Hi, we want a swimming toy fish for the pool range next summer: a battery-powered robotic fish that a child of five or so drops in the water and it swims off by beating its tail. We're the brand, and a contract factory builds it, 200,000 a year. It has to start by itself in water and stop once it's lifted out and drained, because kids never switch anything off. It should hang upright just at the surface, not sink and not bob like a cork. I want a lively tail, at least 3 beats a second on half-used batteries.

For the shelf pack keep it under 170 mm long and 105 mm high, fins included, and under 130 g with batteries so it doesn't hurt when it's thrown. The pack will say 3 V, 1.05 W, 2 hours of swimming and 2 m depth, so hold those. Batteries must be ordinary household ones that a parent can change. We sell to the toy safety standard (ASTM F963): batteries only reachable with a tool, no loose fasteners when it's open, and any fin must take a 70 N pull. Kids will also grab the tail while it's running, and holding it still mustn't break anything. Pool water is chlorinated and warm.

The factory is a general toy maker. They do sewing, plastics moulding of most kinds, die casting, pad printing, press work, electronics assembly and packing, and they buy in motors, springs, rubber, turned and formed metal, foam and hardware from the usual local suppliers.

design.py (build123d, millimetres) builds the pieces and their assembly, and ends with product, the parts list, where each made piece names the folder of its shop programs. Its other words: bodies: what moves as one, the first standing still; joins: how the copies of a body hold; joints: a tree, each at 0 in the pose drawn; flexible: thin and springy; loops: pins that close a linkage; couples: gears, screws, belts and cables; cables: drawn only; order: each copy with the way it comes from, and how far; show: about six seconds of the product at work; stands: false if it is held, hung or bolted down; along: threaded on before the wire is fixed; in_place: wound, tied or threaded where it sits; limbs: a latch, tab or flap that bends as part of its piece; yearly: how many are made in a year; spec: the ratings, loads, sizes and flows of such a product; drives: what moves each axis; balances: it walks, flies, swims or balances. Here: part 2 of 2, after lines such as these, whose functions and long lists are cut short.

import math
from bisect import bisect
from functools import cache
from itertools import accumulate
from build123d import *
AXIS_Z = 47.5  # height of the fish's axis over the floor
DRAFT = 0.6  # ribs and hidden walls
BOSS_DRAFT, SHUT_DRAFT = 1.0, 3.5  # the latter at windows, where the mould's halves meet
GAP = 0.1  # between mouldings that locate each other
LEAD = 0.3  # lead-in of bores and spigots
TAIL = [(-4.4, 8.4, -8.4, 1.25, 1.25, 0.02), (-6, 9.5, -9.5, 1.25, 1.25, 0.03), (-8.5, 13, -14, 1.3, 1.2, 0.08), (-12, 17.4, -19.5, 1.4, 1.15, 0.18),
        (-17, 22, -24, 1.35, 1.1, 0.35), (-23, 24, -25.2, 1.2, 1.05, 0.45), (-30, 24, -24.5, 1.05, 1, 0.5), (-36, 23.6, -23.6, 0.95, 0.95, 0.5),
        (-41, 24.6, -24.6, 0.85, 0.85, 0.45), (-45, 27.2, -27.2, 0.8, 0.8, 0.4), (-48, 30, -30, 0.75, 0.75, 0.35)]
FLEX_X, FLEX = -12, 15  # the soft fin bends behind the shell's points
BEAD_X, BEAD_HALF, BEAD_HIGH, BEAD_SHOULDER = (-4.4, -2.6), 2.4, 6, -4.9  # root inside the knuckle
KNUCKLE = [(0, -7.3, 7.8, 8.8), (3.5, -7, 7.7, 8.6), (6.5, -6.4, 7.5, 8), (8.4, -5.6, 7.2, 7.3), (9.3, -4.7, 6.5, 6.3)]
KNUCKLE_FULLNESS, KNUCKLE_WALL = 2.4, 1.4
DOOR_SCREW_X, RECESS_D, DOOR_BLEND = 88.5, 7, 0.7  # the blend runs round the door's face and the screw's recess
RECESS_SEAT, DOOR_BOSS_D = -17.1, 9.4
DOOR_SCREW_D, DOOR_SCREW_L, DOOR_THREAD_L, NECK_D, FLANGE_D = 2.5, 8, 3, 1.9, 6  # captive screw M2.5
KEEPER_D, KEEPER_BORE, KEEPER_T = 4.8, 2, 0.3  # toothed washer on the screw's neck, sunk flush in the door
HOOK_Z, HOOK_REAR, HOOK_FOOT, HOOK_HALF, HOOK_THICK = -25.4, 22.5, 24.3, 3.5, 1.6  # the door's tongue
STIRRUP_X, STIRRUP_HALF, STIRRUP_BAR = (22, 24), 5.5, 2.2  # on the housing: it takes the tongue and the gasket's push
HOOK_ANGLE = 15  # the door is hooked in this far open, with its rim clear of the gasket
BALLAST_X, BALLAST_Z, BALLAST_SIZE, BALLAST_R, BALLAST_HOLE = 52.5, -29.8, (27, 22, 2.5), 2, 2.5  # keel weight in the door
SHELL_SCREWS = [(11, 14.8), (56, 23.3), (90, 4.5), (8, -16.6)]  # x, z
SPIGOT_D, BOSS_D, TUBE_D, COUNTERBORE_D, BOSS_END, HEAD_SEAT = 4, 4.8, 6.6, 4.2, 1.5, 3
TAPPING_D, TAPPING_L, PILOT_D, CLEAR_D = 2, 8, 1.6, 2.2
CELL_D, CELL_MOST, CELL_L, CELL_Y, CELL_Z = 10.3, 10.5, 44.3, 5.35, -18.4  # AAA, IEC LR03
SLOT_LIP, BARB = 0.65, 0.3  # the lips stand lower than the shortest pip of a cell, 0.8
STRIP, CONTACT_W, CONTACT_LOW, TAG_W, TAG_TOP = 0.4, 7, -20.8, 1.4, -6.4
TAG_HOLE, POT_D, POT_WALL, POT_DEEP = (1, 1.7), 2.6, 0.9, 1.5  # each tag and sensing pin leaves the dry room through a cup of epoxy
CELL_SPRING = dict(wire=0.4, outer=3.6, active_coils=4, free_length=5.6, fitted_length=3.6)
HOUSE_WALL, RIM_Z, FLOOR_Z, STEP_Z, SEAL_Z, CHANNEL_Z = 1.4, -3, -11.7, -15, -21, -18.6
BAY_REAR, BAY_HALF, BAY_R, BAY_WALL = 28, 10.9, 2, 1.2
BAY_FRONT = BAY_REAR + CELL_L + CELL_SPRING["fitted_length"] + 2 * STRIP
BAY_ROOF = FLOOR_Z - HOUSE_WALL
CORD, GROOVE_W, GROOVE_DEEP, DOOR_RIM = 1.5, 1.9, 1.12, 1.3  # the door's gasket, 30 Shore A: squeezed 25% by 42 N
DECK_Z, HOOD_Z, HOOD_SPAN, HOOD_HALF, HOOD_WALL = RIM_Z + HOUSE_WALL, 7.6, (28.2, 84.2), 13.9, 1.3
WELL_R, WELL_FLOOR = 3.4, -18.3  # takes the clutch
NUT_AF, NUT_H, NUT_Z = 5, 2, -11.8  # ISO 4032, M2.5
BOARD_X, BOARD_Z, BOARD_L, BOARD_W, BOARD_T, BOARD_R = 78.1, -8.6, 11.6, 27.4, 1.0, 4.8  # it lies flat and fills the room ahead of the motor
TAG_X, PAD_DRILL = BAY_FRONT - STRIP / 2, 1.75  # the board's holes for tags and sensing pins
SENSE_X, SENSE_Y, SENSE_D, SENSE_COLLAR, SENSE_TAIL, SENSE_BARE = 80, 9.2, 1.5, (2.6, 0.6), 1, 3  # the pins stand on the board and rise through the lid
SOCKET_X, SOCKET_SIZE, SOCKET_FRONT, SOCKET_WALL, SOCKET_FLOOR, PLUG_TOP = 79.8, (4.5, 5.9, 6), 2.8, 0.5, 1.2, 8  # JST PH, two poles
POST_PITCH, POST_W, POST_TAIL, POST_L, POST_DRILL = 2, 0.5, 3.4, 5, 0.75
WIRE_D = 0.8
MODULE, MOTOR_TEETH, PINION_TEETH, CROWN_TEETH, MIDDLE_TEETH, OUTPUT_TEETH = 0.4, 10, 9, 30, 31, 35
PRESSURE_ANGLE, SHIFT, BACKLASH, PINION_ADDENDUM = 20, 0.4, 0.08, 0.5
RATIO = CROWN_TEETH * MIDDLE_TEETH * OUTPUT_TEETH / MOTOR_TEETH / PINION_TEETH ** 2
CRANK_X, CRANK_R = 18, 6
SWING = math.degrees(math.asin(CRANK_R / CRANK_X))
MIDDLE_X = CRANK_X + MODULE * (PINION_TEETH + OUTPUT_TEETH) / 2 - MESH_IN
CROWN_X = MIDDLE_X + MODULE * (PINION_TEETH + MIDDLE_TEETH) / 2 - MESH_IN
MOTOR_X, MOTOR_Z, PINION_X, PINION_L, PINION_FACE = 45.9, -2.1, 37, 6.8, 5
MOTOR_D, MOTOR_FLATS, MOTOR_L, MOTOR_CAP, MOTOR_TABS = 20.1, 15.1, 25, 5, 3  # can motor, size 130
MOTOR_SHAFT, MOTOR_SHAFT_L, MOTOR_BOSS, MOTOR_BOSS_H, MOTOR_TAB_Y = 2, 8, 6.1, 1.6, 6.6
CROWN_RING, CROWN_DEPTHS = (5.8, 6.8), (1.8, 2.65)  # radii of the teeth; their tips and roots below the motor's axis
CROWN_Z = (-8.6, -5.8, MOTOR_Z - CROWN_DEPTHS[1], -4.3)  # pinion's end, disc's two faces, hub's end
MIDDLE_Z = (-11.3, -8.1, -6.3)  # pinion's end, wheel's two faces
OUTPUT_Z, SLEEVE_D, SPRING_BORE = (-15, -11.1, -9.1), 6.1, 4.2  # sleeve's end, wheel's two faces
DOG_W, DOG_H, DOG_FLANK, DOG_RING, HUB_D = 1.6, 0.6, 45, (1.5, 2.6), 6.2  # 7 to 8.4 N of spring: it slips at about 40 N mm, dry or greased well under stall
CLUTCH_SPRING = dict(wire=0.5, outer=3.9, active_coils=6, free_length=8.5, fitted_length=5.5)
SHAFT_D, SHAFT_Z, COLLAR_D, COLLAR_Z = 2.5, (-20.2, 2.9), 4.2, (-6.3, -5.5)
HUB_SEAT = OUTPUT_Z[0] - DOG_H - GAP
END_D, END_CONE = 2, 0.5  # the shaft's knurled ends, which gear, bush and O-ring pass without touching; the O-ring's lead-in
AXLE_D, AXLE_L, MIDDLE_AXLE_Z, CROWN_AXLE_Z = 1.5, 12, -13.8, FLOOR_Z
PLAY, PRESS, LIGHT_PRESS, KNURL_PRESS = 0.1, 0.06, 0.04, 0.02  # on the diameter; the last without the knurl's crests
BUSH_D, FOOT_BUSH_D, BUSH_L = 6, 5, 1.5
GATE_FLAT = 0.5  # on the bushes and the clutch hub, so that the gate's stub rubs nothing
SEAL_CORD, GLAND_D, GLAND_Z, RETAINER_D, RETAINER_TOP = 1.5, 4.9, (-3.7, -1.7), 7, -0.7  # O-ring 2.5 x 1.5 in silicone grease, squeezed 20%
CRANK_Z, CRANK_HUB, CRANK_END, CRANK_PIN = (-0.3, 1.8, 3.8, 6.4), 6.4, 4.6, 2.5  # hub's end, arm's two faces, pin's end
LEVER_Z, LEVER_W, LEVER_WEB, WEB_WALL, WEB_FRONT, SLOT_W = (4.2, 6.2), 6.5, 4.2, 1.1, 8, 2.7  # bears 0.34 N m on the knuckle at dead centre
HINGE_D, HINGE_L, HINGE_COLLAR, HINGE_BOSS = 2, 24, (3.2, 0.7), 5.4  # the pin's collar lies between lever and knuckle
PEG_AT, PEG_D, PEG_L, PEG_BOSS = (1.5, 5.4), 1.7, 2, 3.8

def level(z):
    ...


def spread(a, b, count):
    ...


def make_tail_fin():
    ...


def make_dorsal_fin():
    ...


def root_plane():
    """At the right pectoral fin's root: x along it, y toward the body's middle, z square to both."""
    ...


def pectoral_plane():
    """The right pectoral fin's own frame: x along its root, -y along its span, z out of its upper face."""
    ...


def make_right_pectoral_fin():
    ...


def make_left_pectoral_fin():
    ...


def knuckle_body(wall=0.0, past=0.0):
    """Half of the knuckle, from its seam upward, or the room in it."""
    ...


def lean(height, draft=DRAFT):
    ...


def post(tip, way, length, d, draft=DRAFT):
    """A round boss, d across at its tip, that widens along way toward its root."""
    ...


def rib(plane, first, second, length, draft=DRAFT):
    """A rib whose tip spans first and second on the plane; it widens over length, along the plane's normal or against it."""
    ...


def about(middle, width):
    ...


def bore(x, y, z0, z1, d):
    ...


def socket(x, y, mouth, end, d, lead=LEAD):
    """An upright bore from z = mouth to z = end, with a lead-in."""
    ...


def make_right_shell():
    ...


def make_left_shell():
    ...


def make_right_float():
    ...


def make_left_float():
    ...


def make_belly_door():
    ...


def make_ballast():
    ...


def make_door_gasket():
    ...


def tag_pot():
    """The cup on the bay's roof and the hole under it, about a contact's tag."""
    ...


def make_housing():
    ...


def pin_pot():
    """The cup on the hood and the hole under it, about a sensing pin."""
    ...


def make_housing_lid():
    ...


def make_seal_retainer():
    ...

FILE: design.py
def make_tag_seal():
    with BuildPart() as resin:
        add(tag_pot())
        with Locations((TAG_X, 0, BAY_ROOF)):
            Box(STRIP, TAG_W, TAG_TOP - BAY_ROOF, align=(Align.CENTER, Align.CENTER, Align.MIN), mode=Mode.SUBTRACT)
    return resin.part


def make_pin_seal():
    with BuildPart() as resin:
        add(pin_pot())
        add(bore(0, 0, DECK_Z, HOOD_Z + POT_DEEP, SENSE_D), mode=Mode.SUBTRACT)
    return resin.part


def bush(d, shaft):
    with BuildPart() as ring:
        add(bore(0, 0, 0, BUSH_L, d))
        add(socket(0, 0, BUSH_L, 0, shaft + PLAY), mode=Mode.SUBTRACT)
        split(bisect_by=Plane.YZ.offset(d / 2 - GATE_FLAT), keep=Keep.BOTTOM)
    return ring.part


def make_shaft_bush():
    return bush(BUSH_D, SHAFT_D)


def make_foot_bush():
    return bush(FOOT_BUSH_D, END_D)


def half_tooth(teeth, shift, radius):
    """Half the angle that an involute tooth fills at this radius."""
    angle = math.radians(PRESSURE_ANGLE)
    there = math.acos(min(MODULE * teeth / 2 * math.cos(angle) / radius, 1))
    return (math.pi / 2 + 2 * shift * math.tan(angle) - BACKLASH / 2 / MODULE) / teeth + math.tan(angle) - angle - math.tan(there) + there


def spur(teeth):
    """Involute teeth with a gap toward +x; the pinions are shifted outward, the wheels inward."""
    shift = SHIFT if teeth <= MOTOR_TEETH else -SHIFT
    pitch = MODULE * teeth / 2
    root, tip = pitch + MODULE * (shift - 1.25), pitch + (PINION_ADDENDUM if shift > 0 else MODULE * (shift + 1))
    base = max(pitch * math.cos(math.radians(PRESSURE_ANGLE)), root + 0.05)
    with BuildSketch() as gear:
        with BuildLine():
            for k in range(teeth):
                def spot(radius, side, on=0):
                    turn = (2 * (k + on) + 1) * math.pi / teeth + side * half_tooth(teeth, shift, radius)
                    return radius * math.cos(turn), radius * math.sin(turn)
                for side in (-1, 1):
                    Line(spot(root, side), spot(base, side))
                    ThreePointArc(spot(base, side), spot(base + (tip - base) * 0.4, side), spot(tip, side))
                Line(spot(tip, -1), spot(tip, 1))
                Line(spot(root, 1), spot(root, -1, 1))
        make_face()
    return gear.sketch


def crown_tooth():
    """At each radius a rack's tooth that rolls on the motor's pinion there."""
    sections, base = [], MODULE * MOTOR_TEETH / 2 * math.cos(math.radians(PRESSURE_ANGLE))
    for radius in spread(*CROWN_RING, 3):
        rolling = radius * MOTOR_TEETH / CROWN_TEETH
        slope = math.tan(math.acos(base / rolling))
        half = math.pi * radius / CROWN_TEETH - rolling * half_tooth(MOTOR_TEETH, SHIFT, rolling) - BACKLASH / 2
        corners = [(radius, side * (half + (depth - rolling) * slope), MOTOR_Z - depth) for side in (1, -1) for depth in CROWN_DEPTHS[::side]]
        sections.append(Wire.make_polygon(corners))
    return Solid.make_loft(sections, ruled=True)


def make_pinion():
    """Its bore is blind: it is pressed on until the motor's shaft meets the floor."""
    with BuildPart() as pinion:
        extrude(spur(MOTOR_TEETH), PINION_FACE)
        add(bore(0, 0, PINION_FACE, PINION_L, MODULE * MOTOR_TEETH + 2 * PINION_ADDENDUM + 0.2))
        add(socket(0, 0, PINION_L, MOTOR_X - MOTOR_SHAFT_L - PINION_X, MOTOR_SHAFT - LIGHT_PRESS), mode=Mode.SUBTRACT)
    return pinion.part


def make_crown_gear():
    low, under, face, top = CROWN_Z
    with BuildPart() as gear:
        add(bore(0, 0, under, face, 2 * CROWN_RING[1] + 0.2))
        with PolarLocations(0, CROWN_TEETH):
            add(crown_tooth())
        extrude(level(low) * spur(PINION_TEETH), under - low)
        add(bore(0, 0, face, top, 3.4))
        add(socket(0, 0, top, low, AXLE_D + PLAY), mode=Mode.SUBTRACT)
    return gear.part


def make_middle_gear():
    low, under, top = MIDDLE_Z
    with BuildPart() as gear:
        extrude(level(under) * spur(MIDDLE_TEETH), top - under)
        extrude(level(low) * spur(PINION_TEETH), under - low)
        add(socket(0, 0, top, low, AXLE_D + PLAY), mode=Mode.SUBTRACT)
    return gear.part


def dog_cross(deep, reach):
    """Two crossed wedges under the output gear's sleeve: its dogs, or the hub's grooves."""
    top, tip = OUTPUT_Z[0], DOG_W / 2 - lean(deep, DOG_FLANK)
    with BuildPart() as cross:
        with BuildSketch(Plane.XZ, Plane.YZ):
            Polygon((-DOG_W / 2, top), (-tip, top - deep), (tip, top - deep), (DOG_W / 2, top), align=None)
        extrude(amount=reach, both=True)
    return cross.part


def make_output_gear():
    low, under, top = OUTPUT_Z
    with BuildPart() as gear:
        extrude(level(under) * spur(OUTPUT_TEETH), top - under)
        add(post((0, 0, low), (0, 0, 1), under - low, SLEEVE_D))
        add(dog_cross(DOG_H, DOG_RING[1]))
        add(bore(0, 0, low - DOG_H, low, 2 * DOG_RING[0]), mode=Mode.SUBTRACT)
        add(socket(0, 0, top, COLLAR_Z[0] - CLUTCH_SPRING["fitted_length"], SPRING_BORE), mode=Mode.SUBTRACT)
        add(bore(0, 0, low, top, SHAFT_D + PLAY), mode=Mode.SUBTRACT)
    return gear.part


def make_clutch_hub():
    """It is pressed on until its lead-in seats on the shaft's shoulder, which sets the spring's preload."""
    low, top = WELL_FLOOR + GAP, OUTPUT_Z[0]
    with BuildPart() as hub:
        add(post((0, 0, low), (0, 0, 1), top - low, HUB_D))
        add(dog_cross(DOG_H + GAP, HUB_D), mode=Mode.SUBTRACT)
        add(socket(0, 0, HUB_SEAT, low, END_D - KNURL_PRESS), mode=Mode.SUBTRACT)
        add(bore(0, 0, HUB_SEAT, top, 2 * DOG_RING[0]), mode=Mode.SUBTRACT)
        split(bisect_by=Plane.YZ.offset(HUB_D / 2 - GATE_FLAT), keep=Keep.BOTTOM)
    return hub.part


def collared(d, ends, collar_d, collar):
    """The outline (r, z) of a pin with a collar and chamfered ends."""
    r, c, edge = d / 2, collar_d / 2, 0.2
    return [(0, ends[0]), (r - edge, ends[0]), (r, ends[0] + edge), (r, collar[0]), (c - edge, collar[0]), (c, collar[0] + edge),
            (c, collar[1] - edge), (c - edge, collar[1]), (r, collar[1]), (r, ends[1] - edge), (r - edge, ends[1]), (0, ends[1])]


def turned(outline):
    with BuildPart() as part:
        with BuildSketch(Plane.XZ):
            with BuildLine():
                Polyline(outline, close=True)
            make_face()
        revolve(axis=Axis.Z)
    return part.part


def shaft_outline():
    """The crank shaft: a collar on the smooth track, and a thinner end on either side of it."""
    r, end, step = SHAFT_D / 2, END_D / 2, (SHAFT_D - END_D) / 2
    shoulder, collar = HUB_SEAT - LEAD, collared(SHAFT_D, SHAFT_Z, COLLAR_D, COLLAR_Z)[3:-3]
    ends = collared(END_D, SHAFT_Z, COLLAR_D, COLLAR_Z)
    return [*ends[:3], (end, shoulder), (r, shoulder + step), *collar, (r, CRANK_Z[0] - END_CONE), (end, CRANK_Z[0]), *ends[-3:]]


SHAFT_OUTLINE = shaft_outline()
SENSE_OUTLINE = collared(SENSE_D, (BOARD_Z - SENSE_TAIL, HOOD_Z + POT_DEEP + SENSE_BARE), SENSE_COLLAR[0], (BOARD_Z + BOARD_T, BOARD_Z + BOARD_T + SENSE_COLLAR[1]))
HINGE_OUTLINE = collared(HINGE_D, about(0, HINGE_L), HINGE_COLLAR[0], (LEVER_Z[1], LEVER_Z[1] + HINGE_COLLAR[1]))


def make_crank_shaft():
    return turned(SHAFT_OUTLINE)  # the knurls on its thin ends, 2.2 over their crests, are drawn plain


def make_sensing_pin():
    return turned(SENSE_OUTLINE)


def make_hinge_pin():
    return turned(HINGE_OUTLINE)


def coil(spring):
    with BuildPart() as tube:
        with BuildSketch():
            Circle(spring["outer"] / 2)
            Circle(spring["outer"] / 2 - spring["wire"], mode=Mode.SUBTRACT)
        extrude(amount=spring["fitted_length"])
    return tube.part


def make_clutch_spring():
    return coil(CLUTCH_SPRING)


def make_cell_spring():
    return coil(CELL_SPRING)


def make_crank():
    """Its hub is thick and closed, so that the press strains it little; the shaft's end meets the bore's floor."""
    low, under, top, tip = CRANK_Z
    with BuildPart() as crank:
        with BuildSketch(level(under)):
            with Locations((CRANK_R / 2, 0)):
                SlotCenterToCenter(CRANK_R, CRANK_END)
        extrude(amount=top - under)
        add(bore(0, 0, low, top, CRANK_HUB))
        add(bore(CRANK_R, 0, top, tip, CRANK_PIN))
        chamfer(crank.edges().group_by(Axis.Z)[-1], 0.3)
        add(socket(0, 0, low, SHAFT_Z[1], END_D - KNURL_PRESS), mode=Mode.SUBTRACT)
    return crank.part


def make_slotted_lever():
    under, top = LEVER_Z
    with BuildPart() as lever:
        with BuildSketch(level(top)):
            Circle(LEVER_WEB / 2)
            with Locations((WEB_FRONT / 2, 0)):
                Rectangle(WEB_FRONT, LEVER_WEB)
        extrude(amount=-2 * top, taper=DRAFT)
        with BuildSketch(level(under)):
            with Locations((CRANK_X, 0)):
                SlotCenterToCenter(2 * CRANK_R + 0.6, LEVER_W)
            Polygon((WEB_FRONT - 0.3, -LEVER_WEB / 2), (CRANK_X - CRANK_R - 0.3, -LEVER_W / 2), (CRANK_X - CRANK_R - 0.3, LEVER_W / 2),
                    (WEB_FRONT - 0.3, LEVER_WEB / 2), align=None)
            with Locations((CRANK_X, 0)):
                SlotCenterToCenter(2 * CRANK_R + 0.6, SLOT_W, mode=Mode.SUBTRACT)
        extrude(amount=top - under)
        with BuildSketch(level(-top)):
            with Locations((LEVER_WEB / 2 + 0.1, 0)):
                RectangleRounded(WEB_FRONT - LEVER_WEB / 2 - WEB_WALL - 0.2, LEVER_WEB - 2 * WEB_WALL, 0.5, align=(Align.MIN, Align.CENTER))
        extrude(amount=top + under, taper=BOSS_DRAFT, mode=Mode.SUBTRACT)
        add(socket(0, 0, top, -top, HINGE_D + PLAY), mode=Mode.SUBTRACT)
    return lever.part


def fin_slot():
    span, high = (-12, BEAD_SHOULDER + GAP), 12
    return rib(level(0), span, about(0, 6 * TAIL[0][3]), high, SHUT_DRAFT) & rib(level(0), (span[0], 0), about(0, 2 * TAIL[0][3] + GAP), high)


def lever_window():
    return rib(level(LEVER_Z[1] + GAP / 2), (LEVER_WEB, WEB_FRONT + 1), about(0, LEVER_WEB + GAP / 2), -LEVER_Z[1] - 1, SHUT_DRAFT)


def make_knuckle_half():
    """Two alike close on the lever and on the tail fin's bead: the peg of each goes into the socket of the other."""
    (x, y), top = PEG_AT, KNUCKLE[-1][0]
    with BuildPart() as room:
        add(knuckle_body(KNUCKLE_WALL, 0.5))
        add(post((0, 0, LEVER_Z[1] + GAP / 2), (0, 0, 1), top, HINGE_BOSS), mode=Mode.SUBTRACT)
        add(rib(level(-1), (-12, BEAD_SHOULDER), (-8, 8), top, SHUT_DRAFT), mode=Mode.SUBTRACT)
        for side in (1, -1):
            add(post((x, side * y, -1), (0, 0, 1), top + 1, PEG_BOSS), mode=Mode.SUBTRACT)
            add(rib(level(-1), about(x, PEG_BOSS - 0.6), (side * y, side * 2 * y), top + 1), mode=Mode.SUBTRACT)
    with BuildPart() as half:
        add(knuckle_body())
        add(room.part, mode=Mode.SUBTRACT)
        add(fin_slot(), mode=Mode.SUBTRACT)
        add(lever_window(), mode=Mode.SUBTRACT)
        add(bore(0, 0, LEVER_Z[1], LEVER_Z[1] + HINGE_COLLAR[1] + GAP, HINGE_COLLAR[0] + 2 * PLAY), mode=Mode.SUBTRACT)
        add(bore(0, 0, LEVER_Z[1], top, HINGE_D + PLAY / 2), mode=Mode.SUBTRACT)
        add(bore(x, -y, 0, PEG_L + 0.5, PEG_D + PLAY), mode=Mode.SUBTRACT)
        add(bore(x, y, -PEG_L, 0, PEG_D))
        chamfer(half.edges().group_by(Axis.Z)[0], 0.3)
    return half.part


def contact_outline(width, tag):
    """A contact in the flat, (x, y, corner radius): y is up, from the bay's roof. Its barbs bite into the slot."""
    low, half = CONTACT_LOW - BAY_ROOF, width / 2
    barb = [(half, low + 2, 0), (half + BARB, low + 2.2, 0), (half, low + 3.4, 0)]
    right = [(half, low, 0.5), *barb, (half, 0, 0.5)] + ([(TAG_W / 2, 0, 0.2), (TAG_W / 2, TAG_TOP - BAY_ROOF, 0.4)] if tag else [])
    return right + [(-x, y, r) for x, y, r in right[::-1]]


def contact(outline):
    with BuildPart() as plate:
        with BuildSketch() as flat:
            Polygon(*[(x, y) for x, y, _ in outline], align=None)
            for x, y, radius in [corner for corner in outline if corner[2]]:
                fillet(flat.vertices().sort_by_distance((x, y, 0))[0], radius)
        extrude(amount=STRIP)
    return plate.part


CELL_CONTACT = contact_outline(CONTACT_W, True)
BRIDGE_CONTACT = contact_outline(2 * CELL_Y + CONTACT_W, False)


def make_cell_contact():
    return contact(CELL_CONTACT)


def make_bridge_contact():
    return contact(BRIDGE_CONTACT)


# x and y from the board's middle, and the hole
BOARD_PADS = {name + pole: ((x - BOARD_X, side * y), drill) for pole, side in ((" +", -1), (" -", 1))
              for name, x, y, drill in (("cell", TAG_X, CELL_Y, PAD_DRILL), ("sense", SENSE_X, SENSE_Y, PAD_DRILL), ("motor", SOCKET_X, POST_PITCH / 2, POST_DRILL))}


def make_board():
    with BuildPart() as board:
        with BuildSketch() as plan:
            Rectangle(BOARD_L, BOARD_W)
            fillet(plan.vertices().group_by(Axis.X)[-1], BOARD_R)
            for at, drill in BOARD_PADS.values():
                with Locations(at):
                    Circle(drill / 2, mode=Mode.SUBTRACT)
        extrude(amount=BOARD_T)
    return board.part


def plug_plan():
    """The plug's body, about its two poles, with the key on its front."""
    long, wide, _ = SOCKET_SIZE
    with BuildSketch() as plan:
        with Locations((SOCKET_FRONT - long / 2, 0)):
            Rectangle(long - 2 * SOCKET_WALL, wide - 2 * SOCKET_WALL)
        with Locations((SOCKET_FRONT, 0)):
            Rectangle(2 * SOCKET_WALL, POST_PITCH, align=(Align.MAX, Align.CENTER))
    return plan.sketch


def socket_posts(wide):
    with BuildPart() as posts:
        with BuildSketch(level(-POST_TAIL)):
            with GridLocations(0, POST_PITCH, 1, 2):
                Rectangle(wide, wide)
        extrude(amount=POST_TAIL + POST_L)
    return posts.part


def make_motor_socket():
    with BuildPart() as header:
        with Locations((SOCKET_FRONT, 0)):
            Box(*SOCKET_SIZE, align=(Align.MAX, Align.CENTER, Align.MIN))
        extrude(level(SOCKET_FLOOR) * plug_plan(), SOCKET_SIZE[2], mode=Mode.SUBTRACT)
        add(socket_posts(POST_W))
    return header.part


def make_motor_plug():
    long, wide, high = SOCKET_SIZE
    with BuildPart() as plug:
        extrude(level(SOCKET_FLOOR) * plug_plan(), PLUG_TOP - SOCKET_FLOOR)
        with Locations((SOCKET_FRONT, 0, PLUG_TOP)):
            Box(long, wide, (PLUG_TOP - high) / 2, align=(Align.MAX, Align.CENTER, Align.MAX))
        add(socket_posts(POST_W - LIGHT_PRESS), mode=Mode.SUBTRACT)  # its contacts spring on the posts
    return plug.part


def make_motor():
    """Its front on z = 0, the shaft toward +z, the flats toward +y and -y."""
    with BuildPart() as motor:
        for less, top, length in ((0, 0, MOTOR_L - MOTOR_CAP), (1, MOTOR_CAP - MOTOR_L, MOTOR_CAP)):
            with BuildSketch(level(top)):
                Circle((MOTOR_D - less) / 2)
                Rectangle(MOTOR_D + 1, MOTOR_FLATS - less, mode=Mode.INTERSECT)
            extrude(amount=-length)
        fillet(motor.faces().sort_by(Axis.Z)[-1].edges(), 0.9)
        add(bore(0, 0, -MOTOR_L - MOTOR_TABS / 2, MOTOR_BOSS_H, MOTOR_BOSS))
        Cylinder(MOTOR_SHAFT / 2 + 0.02, 2 * MOTOR_BOSS_H + 2, mode=Mode.SUBTRACT)
        with Locations(*[(x, 0, -MOTOR_L - MOTOR_TABS / 2) for x in (-MOTOR_TAB_Y, MOTOR_TAB_Y)]):
            Box(0.4, 2, MOTOR_TABS)
    return motor.part


def make_motor_shaft():
    with BuildPart() as shaft:
        add(bore(0, 0, -MOTOR_BOSS_H - 0.9, MOTOR_SHAFT_L, MOTOR_SHAFT))
        chamfer(shaft.edges().group_by(Axis.Z)[-1], 0.2)
    return shaft.part


def make_cell():
    r = CELL_D / 2
    return turned([(0, 0), (r - 0.4, 0), (r, 0.5), (r, CELL_L - 1.7), (r - 0.4, CELL_L - 1.2), (1.85, CELL_L - 1.2), (1.85, CELL_L), (0, CELL_L)])


def make_dowel(d, length):
    with BuildPart() as pin:
        add(bore(0, 0, 0, length, d))
        chamfer(pin.edges().filter_by(GeomType.CIRCLE), d / 10)
    return pin.part


def make_screw(d, length, head_d, head_h, point, tip_d):
    """A pan head screw with a cross recess."""
    with BuildPart() as screw:
        add(turned([(0, -length), (tip_d / 2, -length), (d / 2, point - length), (d / 2, 0), (head_d / 2, 0), (head_d / 2, head_h * 0.5),
                    (head_d * 0.32, head_h), (0, head_h)]))
        with BuildSketch(level(head_h)):
            Rectangle(d * 1.1, d * 0.25)
            Rectangle(d * 0.25, d * 1.1)
        extrude(amount=-head_h / 2, mode=Mode.SUBTRACT)
    return screw.part


def make_door_screw():
    """A captive screw with a flanged head: only its tip is threaded, and its neck runs free in the keeper."""
    with BuildPart() as screw:
        add(make_screw(DOOR_SCREW_D, DOOR_SCREW_L, 5, 2.1, 0.3, NECK_D))
        add(bore(0, 0, 0, 0.6, FLANGE_D))
        with BuildSketch():
            Circle(DOOR_SCREW_D)
            Circle(NECK_D / 2, mode=Mode.SUBTRACT)
        extrude(amount=DOOR_THREAD_L - DOOR_SCREW_L, mode=Mode.SUBTRACT)
    return screw.part


def make_screw_keeper():
    """The screw's thread is wound through its three teeth."""
    with BuildPart() as washer:
        with BuildSketch():
            Circle(KEEPER_D / 2)
            Circle(KEEPER_BORE / 2, mode=Mode.SUBTRACT)
            with PolarLocations(KEEPER_BORE / 2, 3):
                Rectangle(1.2, 0.5, mode=Mode.SUBTRACT)
        extrude(amount=KEEPER_T)
    return washer.part


def make_nut():
    with BuildPart() as nut:
        with BuildSketch():
            RegularPolygon(NUT_AF / 2, 6, major_radius=False)
            Circle(DOOR_SCREW_D / 2, mode=Mode.SUBTRACT)
        extrude(amount=NUT_H)
    return nut.part


def make_o_ring():
    with BuildPart() as ring:
        Torus((SHAFT_D + SEAL_CORD) / 2, SEAL_CORD / 2)
    return ring.part


def spot(x=0.0, y=0.0, z=0.0):
    """A point of the fish's own frame in the product's."""
    return [x, y, z + AXIS_Z]


def place(x=0.0, y=0.0, z=0.0, along=(0, 0, 1), across=None):
    return Plane(spot(x, y, z), x_dir=across or ((0, 1, 0) if along[0] else (1, 0, 0)), z_dir=along).location


AHEAD, ASTERN, LEFT, RIGHT, UP, DOWN = (1, 0, 0), (-1, 0, 0), (0, 1, 0), (0, -1, 0), (0, 0, 1), (0, 0, -1)
SPRING_L = CELL_SPRING["fitted_length"]

if __name__ == "__main__":
    fin = pectoral_plane()
    other_fin = Plane((fin.origin.X, -fin.origin.Y, fin.origin.Z), x_dir=fin.x_dir, z_dir=(fin.z_dir.X, -fin.z_dir.Y, fin.z_dir.Z))
    knuckle, cell, cell_spring, cell_contact, sensing_pin = make_knuckle_half(), make_cell(), make_cell_spring(), make_cell_contact(), make_sensing_pin()
    tag_seal, pin_seal = make_tag_seal(), make_pin_seal()
    axle, tapping_screw = make_dowel(AXLE_D, AXLE_L), make_screw(TAPPING_D, TAPPING_L, 3.8, 1.66, 1.6, 0.4)
    assembly = Compound(children=[
        place() * make_right_shell(),  # Right shell-1
        place() * make_left_shell(),  # Left shell-1
        place() * make_belly_door(),  # Belly door-1
        place() * make_dorsal_fin(),  # Dorsal fin-1
        place() * fin.location * make_right_pectoral_fin(),  # Right pectoral fin-1
        place() * other_fin.location * make_left_pectoral_fin(),  # Left pectoral fin-1
        place() * make_tail_fin(),  # Tail fin-1
        *[place(along=way) * knuckle for way in (UP, DOWN)],  # Knuckle half
        place() * make_slotted_lever(),  # Slotted lever-1
        place() * make_hinge_pin(),  # Hinge pin-1
        place() * make_right_float(),  # Right float-1
        place() * make_left_float(),  # Left float-1
        place() * make_housing(),  # Housing-1
        place() * make_housing_lid(),  # Housing lid-1
        place(MOTOR_X, 0, MOTOR_Z, ASTERN) * make_motor(),  # Motor-1
        place(MOTOR_X, 0, MOTOR_Z, ASTERN) * make_motor_shaft(),  # Motor shaft-1
        place(PINION_X, 0, MOTOR_Z, AHEAD, UP) * make_pinion(),  # Pinion-1
        place(CROWN_X) * make_crown_gear(),  # Crown gear-1
        place(MIDDLE_X) * make_middle_gear(),  # Middle gear-1
        *[place(x, 0, z) * axle for x, z in ((CROWN_X, CROWN_AXLE_Z), (MIDDLE_X, MIDDLE_AXLE_Z))],  # Axle
        place(CRANK_X) * make_output_gear(),  # Output gear-1
        place(CRANK_X) * make_clutch_hub(),  # Clutch hub-1
        place(CRANK_X, 0, COLLAR_Z[0], DOWN) * make_clutch_spring(),  # Clutch spring-1
        place(CRANK_X) * make_crank_shaft(),  # Crank shaft-1
        place(CRANK_X, 0, WELL_FLOOR - BUSH_L) * make_foot_bush(),  # Foot bush-1
        place(CRANK_X, 0, GLAND_Z[0], DOWN) * make_shaft_bush(),  # Shaft bush-1
        place(CRANK_X, 0, sum(GLAND_Z) / 2) * make_o_ring(),  # Shaft seal-1
        place(CRANK_X, 0, GLAND_Z[1]) * make_seal_retainer(),  # Seal retainer-1
        place(CRANK_X) * make_crank(),  # Crank-1
        place(BOARD_X, 0, BOARD_Z) * make_board(),  # Board-1
        place(SOCKET_X, 0, BOARD_Z + BOARD_T) * make_motor_socket(),  # Motor socket-1
        place(SOCKET_X, 0, BOARD_Z + BOARD_T) * make_motor_plug(),  # Motor plug-1
        *[place(SENSE_X, y) * sensing_pin for y in (-SENSE_Y, SENSE_Y)],  # Sensing pin
        *[place(SENSE_X, y) * pin_seal for y in (-SENSE_Y, SENSE_Y)],  # Pin seal
        *[place(0, y) * tag_seal for y in (-CELL_Y, CELL_Y)],  # Tag seal
        *[place(BAY_FRONT, y, BAY_ROOF, ASTERN, RIGHT) * cell_contact for y in (-CELL_Y, CELL_Y)],  # Cell contact
        place(BAY_REAR, 0, BAY_ROOF, AHEAD) * make_bridge_contact(),  # Bridge contact-1
        place(BAY_REAR + STRIP, -CELL_Y, CELL_Z, AHEAD) * cell_spring,  # Cell spring-1
        place(BAY_FRONT - STRIP, CELL_Y, CELL_Z, ASTERN) * cell_spring,  # Cell spring-2
        place(BAY_REAR + STRIP + SPRING_L, -CELL_Y, CELL_Z, AHEAD) * cell,  # Cell-1
        place(BAY_FRONT - STRIP - SPRING_L, CELL_Y, CELL_Z, ASTERN) * cell,  # Cell-2
        place((BAY_REAR + BAY_FRONT) / 2, 0, SEAL_Z + GROOVE_DEEP - CORD / 2) * make_door_gasket(),  # Door gasket-1
        place(BALLAST_X, 0, BALLAST_Z) * make_ballast(),  # Ballast-1
        place(BALLAST_X, 0, BALLAST_Z + BALLAST_SIZE[2]) * tapping_screw,  # Ballast screw-1
        place(DOOR_SCREW_X, 0, NUT_Z, UP, LEFT) * make_nut(),  # Door nut-1
        place(DOOR_SCREW_X, 0, RECESS_SEAT, DOWN) * make_door_screw(),  # Door screw-1
        place(DOOR_SCREW_X, 0, STEP_Z - KEEPER_T) * make_screw_keeper(),  # Screw keeper-1
        *[place(x, HEAD_SEAT, z, LEFT) * tapping_screw for x, z in SHELL_SCREWS],  # Shell screw
    ])

PINK, LILAC = "#f53cb4 plastic", "#b9a2d8 plastic"


def made(name, material, finish, **more):
    return {name: {"folder": name.lower().replace(" ", "_"), "material": material, "finish": finish, **more}}


def motor_lead(colour, side):
    """From a tab of the motor forward, up, and over into the plug, with slack to draw the plug."""
    y, r, top = side * MOTOR_TAB_Y, (MOTOR_TAB_Y - POST_PITCH / 2) / 2, BOARD_Z + BOARD_T + PLUG_TOP
    way = [((TAB_END, y, MOTOR_Z), AHEAD), ((SOCKET_X - r, y, MOTOR_Z), AHEAD), ((SOCKET_X, y, MOTOR_Z + r), UP), ((SOCKET_X, y, top + 1.5), UP),
           ((SOCKET_X, y - side * r, top + 1.5 + r), (0, -side, 0)), ((SOCKET_X, side * POST_PITCH / 2, top + 1.5), DOWN), ((SOCKET_X, side * POST_PITCH / 2, top), DOWN)]
    return {"d": WIRE_D, "finish": f"{colour} plastic", "through": [["body", spot(*point), list(heading)] for point, heading in way]}


def hinge(name, x, z=0.0, axis=UP, **more):
    return {"name": name, "type": "hinge", "on": "body", "moves": name, "at": spot(x, 0, z), "axis": list(axis), **more}


def put(copies, way=UP, travel=30):
    return {"put": copies.split(", "), "from": list(way), "travel": travel}


def swung(copy, at, axis, angle, *path):
    """It comes along the path, from the last move to the first, and is then swung home."""
    return {"put": [copy], "turn": {"at": spot(*at), "axis": list(axis), "angle": angle}, "path": [list(move) for move in path]}


def fin_in(copy, side):
    """A pectoral fin's lug goes up through the notch, and swings onto its pegs."""
    root = root_plane()
    x, y, z = root.from_local_coords((0, -1, 0))
    return swung(copy, (x, -side * y, z), root.x_dir, side * 25, root.z_dir * -20)


MOTOR_NAME = "small brushed DC motor 130, 3 V, 12000 rpm, suppressed by a varistor"
MOTOR_RATED, MOTOR_LOADED_RPM, GEAR_EFFICIENCY, CLUTCH_SLIPS = 0.0007, 8200, 0.7, 0.04  # N m, rpm on half-used cells, three stages with the seal, N m
TAB_END = MOTOR_X + MOTOR_L + MOTOR_TABS
EPOXY = {"bought": "two-part epoxy potting paste", "material": "epoxy", "finish": "black plastic", "grams": 0.01}

product = {
    "name": "Swimming robotic toy fish",
    "yearly": 200000,
    "pieces": {
        **made("Right shell", "ABS", PINK), **made("Left shell", "ABS", PINK), **made("Belly door", "ABS", PINK),
        **made("Knuckle half", "ABS", PINK), **made("Right pectoral fin", "TPU", PINK), **made("Left pectoral fin", "TPU", PINK),  # 95 Shore A: they fold in a fall
        **made("Dorsal fin", "TPE", LILAC), **made("Tail fin", "TPE", LILAC),  # 90 Shore A
        **made("Right float", "foam", "white foam"), **made("Left float", "foam", "white foam"),  # closed cells
        **made("Housing", "ABS", "#e6e6e0 plastic"), **made("Housing lid", "ABS", "#e6e6e0 plastic"), **made("Seal retainer", "ABS", "#e6e6e0 plastic"),
        **made("Pinion", "acetal (POM)", "white plastic"), **made("Crown gear", "PA6", "#e8dcb0 plastic"),
        **made("Middle gear", "acetal (POM)", "white plastic"), **made("Output gear", "PA6", "#e8dcb0 plastic"),
        **made("Clutch hub", "acetal (POM)", "white plastic"), **made("Crank", "acetal (POM)", "white plastic"),
        **made("Slotted lever", "acetal (POM)", "white plastic"), **made("Shaft bush", "acetal (POM)", "white plastic"),
        **made("Foot bush", "acetal (POM)", "white plastic"), **made("Hinge pin", "stainless steel 304", "stainless steel"),
        **made("Crank shaft", "stainless steel 304", "stainless steel"), **made("Sensing pin", "stainless steel 304", "nickel"),

        **made("Clutch spring", "stainless steel 304", "stainless steel"), **made("Cell spring", "stainless steel 304", "nickel"),
        **made("Cell contact", "brass C260", "nickel"), **made("Bridge contact", "brass C260", "nickel"),
        **made("Ballast", "steel DC01", "zinc steel"), **made("Door gasket", "silicone", "white rubber"),
        **made("Board", "FR4", "green"),
        "Motor": {"bought": MOTOR_NAME, "material": "steel", "finish": "zinc steel", "grams": 16.6},
        "Motor shaft": {"bought": MOTOR_NAME, "material": "steel", "finish": "steel", "grams": 0.27},
        "Cell": {"bought": "CELL AAA", "grams": 11.5},
        "Axle": {"bought": "ISO2338 1.5x12", "material": "stainless steel 304", "finish": "stainless steel"},
        "Motor socket": {"bought": "JST PH header B2B-PH-K, 2 poles, 2 A, keyed", "material": "PA6", "finish": "white plastic", "grams": 0.1},
        "Motor plug": {"bought": "JST PH plug PHR-2 with crimp contacts, 2 A, keyed", "material": "PA6", "finish": "white plastic", "grams": 0.1},
        "Tag seal": EPOXY, "Pin seal": EPOXY,
        "Shaft seal": {"bought": "ORING 2.5x1.5", "material": "rubber NBR"},
        "Screw keeper": {"bought": "toothed retaining washer for a captive screw M2.5, 4.8 x 2 x 0.3", "material": "stainless spring steel 301",
                         "finish": "stainless steel", "grams": 0.03, "flexible": True},
        "Shell screw": {"bought": "TAPPING 2x8", "material": "stainless steel 304", "finish": "stainless steel"},
        "Ballast screw": {"bought": "TAPPING 2x8", "material": "stainless steel 304", "finish": "stainless steel"},
        "Door screw": {"bought": "captive screw M2.5 x 8, flanged pan head, cross recess, neck 1.9", "material": "stainless steel 304", "finish": "stainless steel", "grams": 0.5,
                       "threads": [{"male": True, "d": DOOR_SCREW_D, "pitch": 0.45, "from": [0, 0, DOOR_THREAD_L - DOOR_SCREW_L], "to": [0, 0, -DOOR_SCREW_L]}]},
        "Door nut": {"bought": "ISO4032 M2.5", "material": "stainless steel 304", "finish": "stainless steel"},
    },
    "bodies": {
        "body": ["Right shell-1"],
        "rotor": ["Motor shaft-1", "Pinion-1"],
        "crown": ["Crown gear-1"],
        "middle": ["Middle gear-1"],
        "crank": ["Crank shaft-1", "Output gear-1", "Clutch hub-1", "Clutch spring-1", "Crank-1"],  # the output gear ratchets on the hub when the tail is held
        "tail": ["Knuckle half-1", "Knuckle half-2", "Slotted lever-1", "Hinge pin-1", "Tail fin-1"],
    },
    "joins": [
        ["Housing lid-1", "Housing-1", "weld"],  # ultrasonic, down to the flat lands, which set all clearances inside; then tested for leaks with air
        ["Right pectoral fin-1", "Right shell-1", "glue"], ["Left pectoral fin-1", "Left shell-1", "glue"],  # solvent cement keeps the lugs on their pegs
        ["Knuckle half-1", "Knuckle half-2", "glue"], ["Seal retainer-1", "Housing lid-1", "glue"],  # solvent cement; the retainer seals nothing
        ["Pinion-1", "Motor shaft-1", "press"],  # the motor maker's fit
        ["Clutch hub-1", "Crank shaft-1", "press"], ["Crank-1", "Crank shaft-1", "press"],  # on knurls
        *[[copy, "Housing-1", "press"] for copy in ("Cell contact-1", "Cell contact-2", "Bridge contact-1")],  # on barbs
        ["Foot bush-1", "Housing-1", "press"], ["Shaft bush-1", "Housing lid-1", "press"],  # shut in by the clutch hub and the shaft's collar
        ["Door nut-1", "Housing-1", "press"],  # shut in by the lid
        ["Right float-1", "Right shell-1", "clamp"], ["Left float-1", "Left shell-1", "clamp"],  # the foam's slot grips the boss
        *[[f"{seal}-{k}", copy, "glue"] for k in (1, 2) for seal, copy in (("Tag seal", "Housing-1"), ("Tag seal", f"Cell contact-{k}"),
                                                                           ("Pin seal", "Housing lid-1"), ("Pin seal", f"Sensing pin-{k}"))],
        *[[copy, "Board-1", "solder"] for copy in ("Cell contact-1", "Cell contact-2", "Sensing pin-1", "Sensing pin-2", "Motor socket-1")],
        ["Motor plug-1", "Motor socket-1", "press"],
        ["Cell spring-1", "Bridge contact-1", "solder"], ["Cell spring-2", "Cell contact-2", "solder"],
    ],
    "joints": [hinge("crank", CRANK_X), hinge("middle", MIDDLE_X), hinge("crown", CROWN_X), hinge("rotor", MOTOR_X, MOTOR_Z, AHEAD),
               hinge("tail", 0, range=[-math.ceil(SWING), math.ceil(SWING)])],  # the crank sets the stroke, 19.5 degrees each way; there is no stop
    "loops": [{"type": "slot", "between": ["tail", "crank"], "at": spot(CRANK_X + CRANK_R, 0, sum(LEVER_Z) / 2), "axis": list(UP), "along": list(AHEAD)}],
    "couples": [
        {"follows": "middle", "drive": "crank", "ratio": -OUTPUT_TEETH / PINION_TEETH, "between": ["Middle gear-1", "Output gear-1"]},
        {"follows": "crown", "drive": "middle", "ratio": -MIDDLE_TEETH / PINION_TEETH, "between": ["Crown gear-1", "Middle gear-1"]},
        {"follows": "rotor", "drive": "crown", "ratio": CROWN_TEETH / MOTOR_TEETH, "between": ["Pinion-1", "Crown gear-1"]},
    ],
    "drives": [{"joint": "crank", "by": ["Motor-1", "Motor shaft-1"], "rated": round(MOTOR_RATED * RATIO * GEAR_EFFICIENCY, 3), "peak": CLUTCH_SLIPS,
                "speed": round(MOTOR_LOADED_RPM / RATIO * 6), "brake": False}],
    "balances": True,  # it swims
    "stands": False,
    # Supply: one rail, 3 V from two AAA cells in series, 0.35 A swimming and 2.1 A at stall, through the board's resettable fuse of 0.5 A.
    # The tags of the two cell contacts rise through the board, and are soldered from above, 8 mm from any wall, before the motor goes in.
    # Motor: switched on its low side by the board's MOSFET; it comes with two leads and a keyed plug of 2 A. There is no brake, encoder or stop button.
    # Water sensor: two pins, soldered to the board beforehand, stand high in the flooded shell. Water between them (2 to 20 kilohms) snaps the MOSFET on;
    # above about 200 kilohms (360 at most) it lets go, so that a wet film doesn't keep the fish running. Only the cells can be changed.
    "cables": [motor_lead("red", -1), motor_lead("black", 1)],
    "order": [
        {"group": "bridge", "steps": [{"put": ["Bridge contact-1"]}, put("Cell spring-1", AHEAD, 10)]},
        {"group": "minus", "steps": [{"put": ["Cell contact-2"]}, put("Cell spring-2", ASTERN, 10)]},
        {"group": "clutch", "steps": [{"put": ["Crank shaft-1"]}, put("Clutch spring-1", DOWN), put("Output gear-1", DOWN), put("Clutch hub-1", DOWN)]},
        {"group": "motor", "steps": [{"put": ["Motor-1", "Motor shaft-1"]}, put("Pinion-1", ASTERN, 15)]},
        {"group": "tail", "steps": [{"put": ["Knuckle half-2"]}, put("Slotted lever-1"), put("Tail fin-1", UP, 45), put("Hinge pin-1"), put("Knuckle half-1", UP, 45)]},
        {"group": "lid", "steps": [{"put": ["Housing lid-1"]}, put("Shaft bush-1", DOWN)]},
        {"group": "switch", "steps": [{"put": ["Board-1"]}, put("Sensing pin-1, Sensing pin-2, Motor socket-1")]},
        {"group": "drive", "steps": [
            {"put": ["Housing-1"]}, put("@bridge", DOWN), put("@minus", DOWN), put("Cell contact-1", DOWN),
            {"put": ["Tag seal-1", "Tag seal-2"], "in_place": "poured"}, put("@switch"), put("Door nut-1, Axle-1, Axle-2, Foot bush-1"),
            put("@clutch"), put("Middle gear-1"), put("Crown gear-1"), put("@motor"), put("Motor plug-1"),
            put("@lid"), {"put": ["Pin seal-1", "Pin seal-2"], "in_place": "poured"}, put("Shaft seal-1"), put("Seal retainer-1"), put("Crank-1")]},
        {"group": "left side", "steps": [{"put": ["Left shell-1"]}, fin_in("Left pectoral fin-1", 1), put("Left float-1", RIGHT)]},
        {"group": "door", "steps": [{"put": ["Belly door-1"]}, put("Ballast-1"), put("Ballast screw-1"), put("Screw keeper-1")]},
        {"put": ["Right shell-1"]}, fin_in("Right pectoral fin-1", -1), put("Right float-1", LEFT), put("Dorsal fin-1", LEFT), put("@drive", LEFT, 45),
        swung("@tail", (CRANK_X + CRANK_R, 0, 0), UP, -40, (0, 0, 2.5), (0, 45, 0)),  # its slot goes over the crank's pin, then its hinge pin into the shell
        put("@left side", LEFT, 45), put("Shell screw-1, Shell screw-2, Shell screw-3, Shell screw-4", LEFT),
        put("Door gasket-1", DOWN, 40), put("Cell-1, Cell-2", DOWN, 40),
        swung("@door", (STIRRUP_X[1], 0, HOOK_Z), LEFT, HOOK_ANGLE, (1.8, 0, -0.4), (0, 0, -40)),
        put("Door screw-1", DOWN),
    ],
    "limbs": [{"name": "fin flex", "of": "Tail fin-1", "box": [[TAIL[-1][0], -BEAD_HALF, TAIL[-1][2]], [FLEX_X, BEAD_HALF, TAIL[-1][1]]],
               "at": [FLEX_X, 0, 0], "axis": list(UP), "range": [-FLEX, FLEX]}],  # the water bends it along its whole length, not at one line
    "show": [{"move": {"crank": 180 * k, "fin flex": FLEX * (-1) ** (k + 1)}, "seconds": 0.6 if k <= 4 else 0.25, "steady": True} for k in range(1, 19)],
    "spec": {"size": [150, None, 90], "grams": 110, "volts": 3, "watts": 1.05, "run_hours": 2, "depth_m": 2, "use": "toy, swimming pool"},  # mass, run time and depth are estimates
}
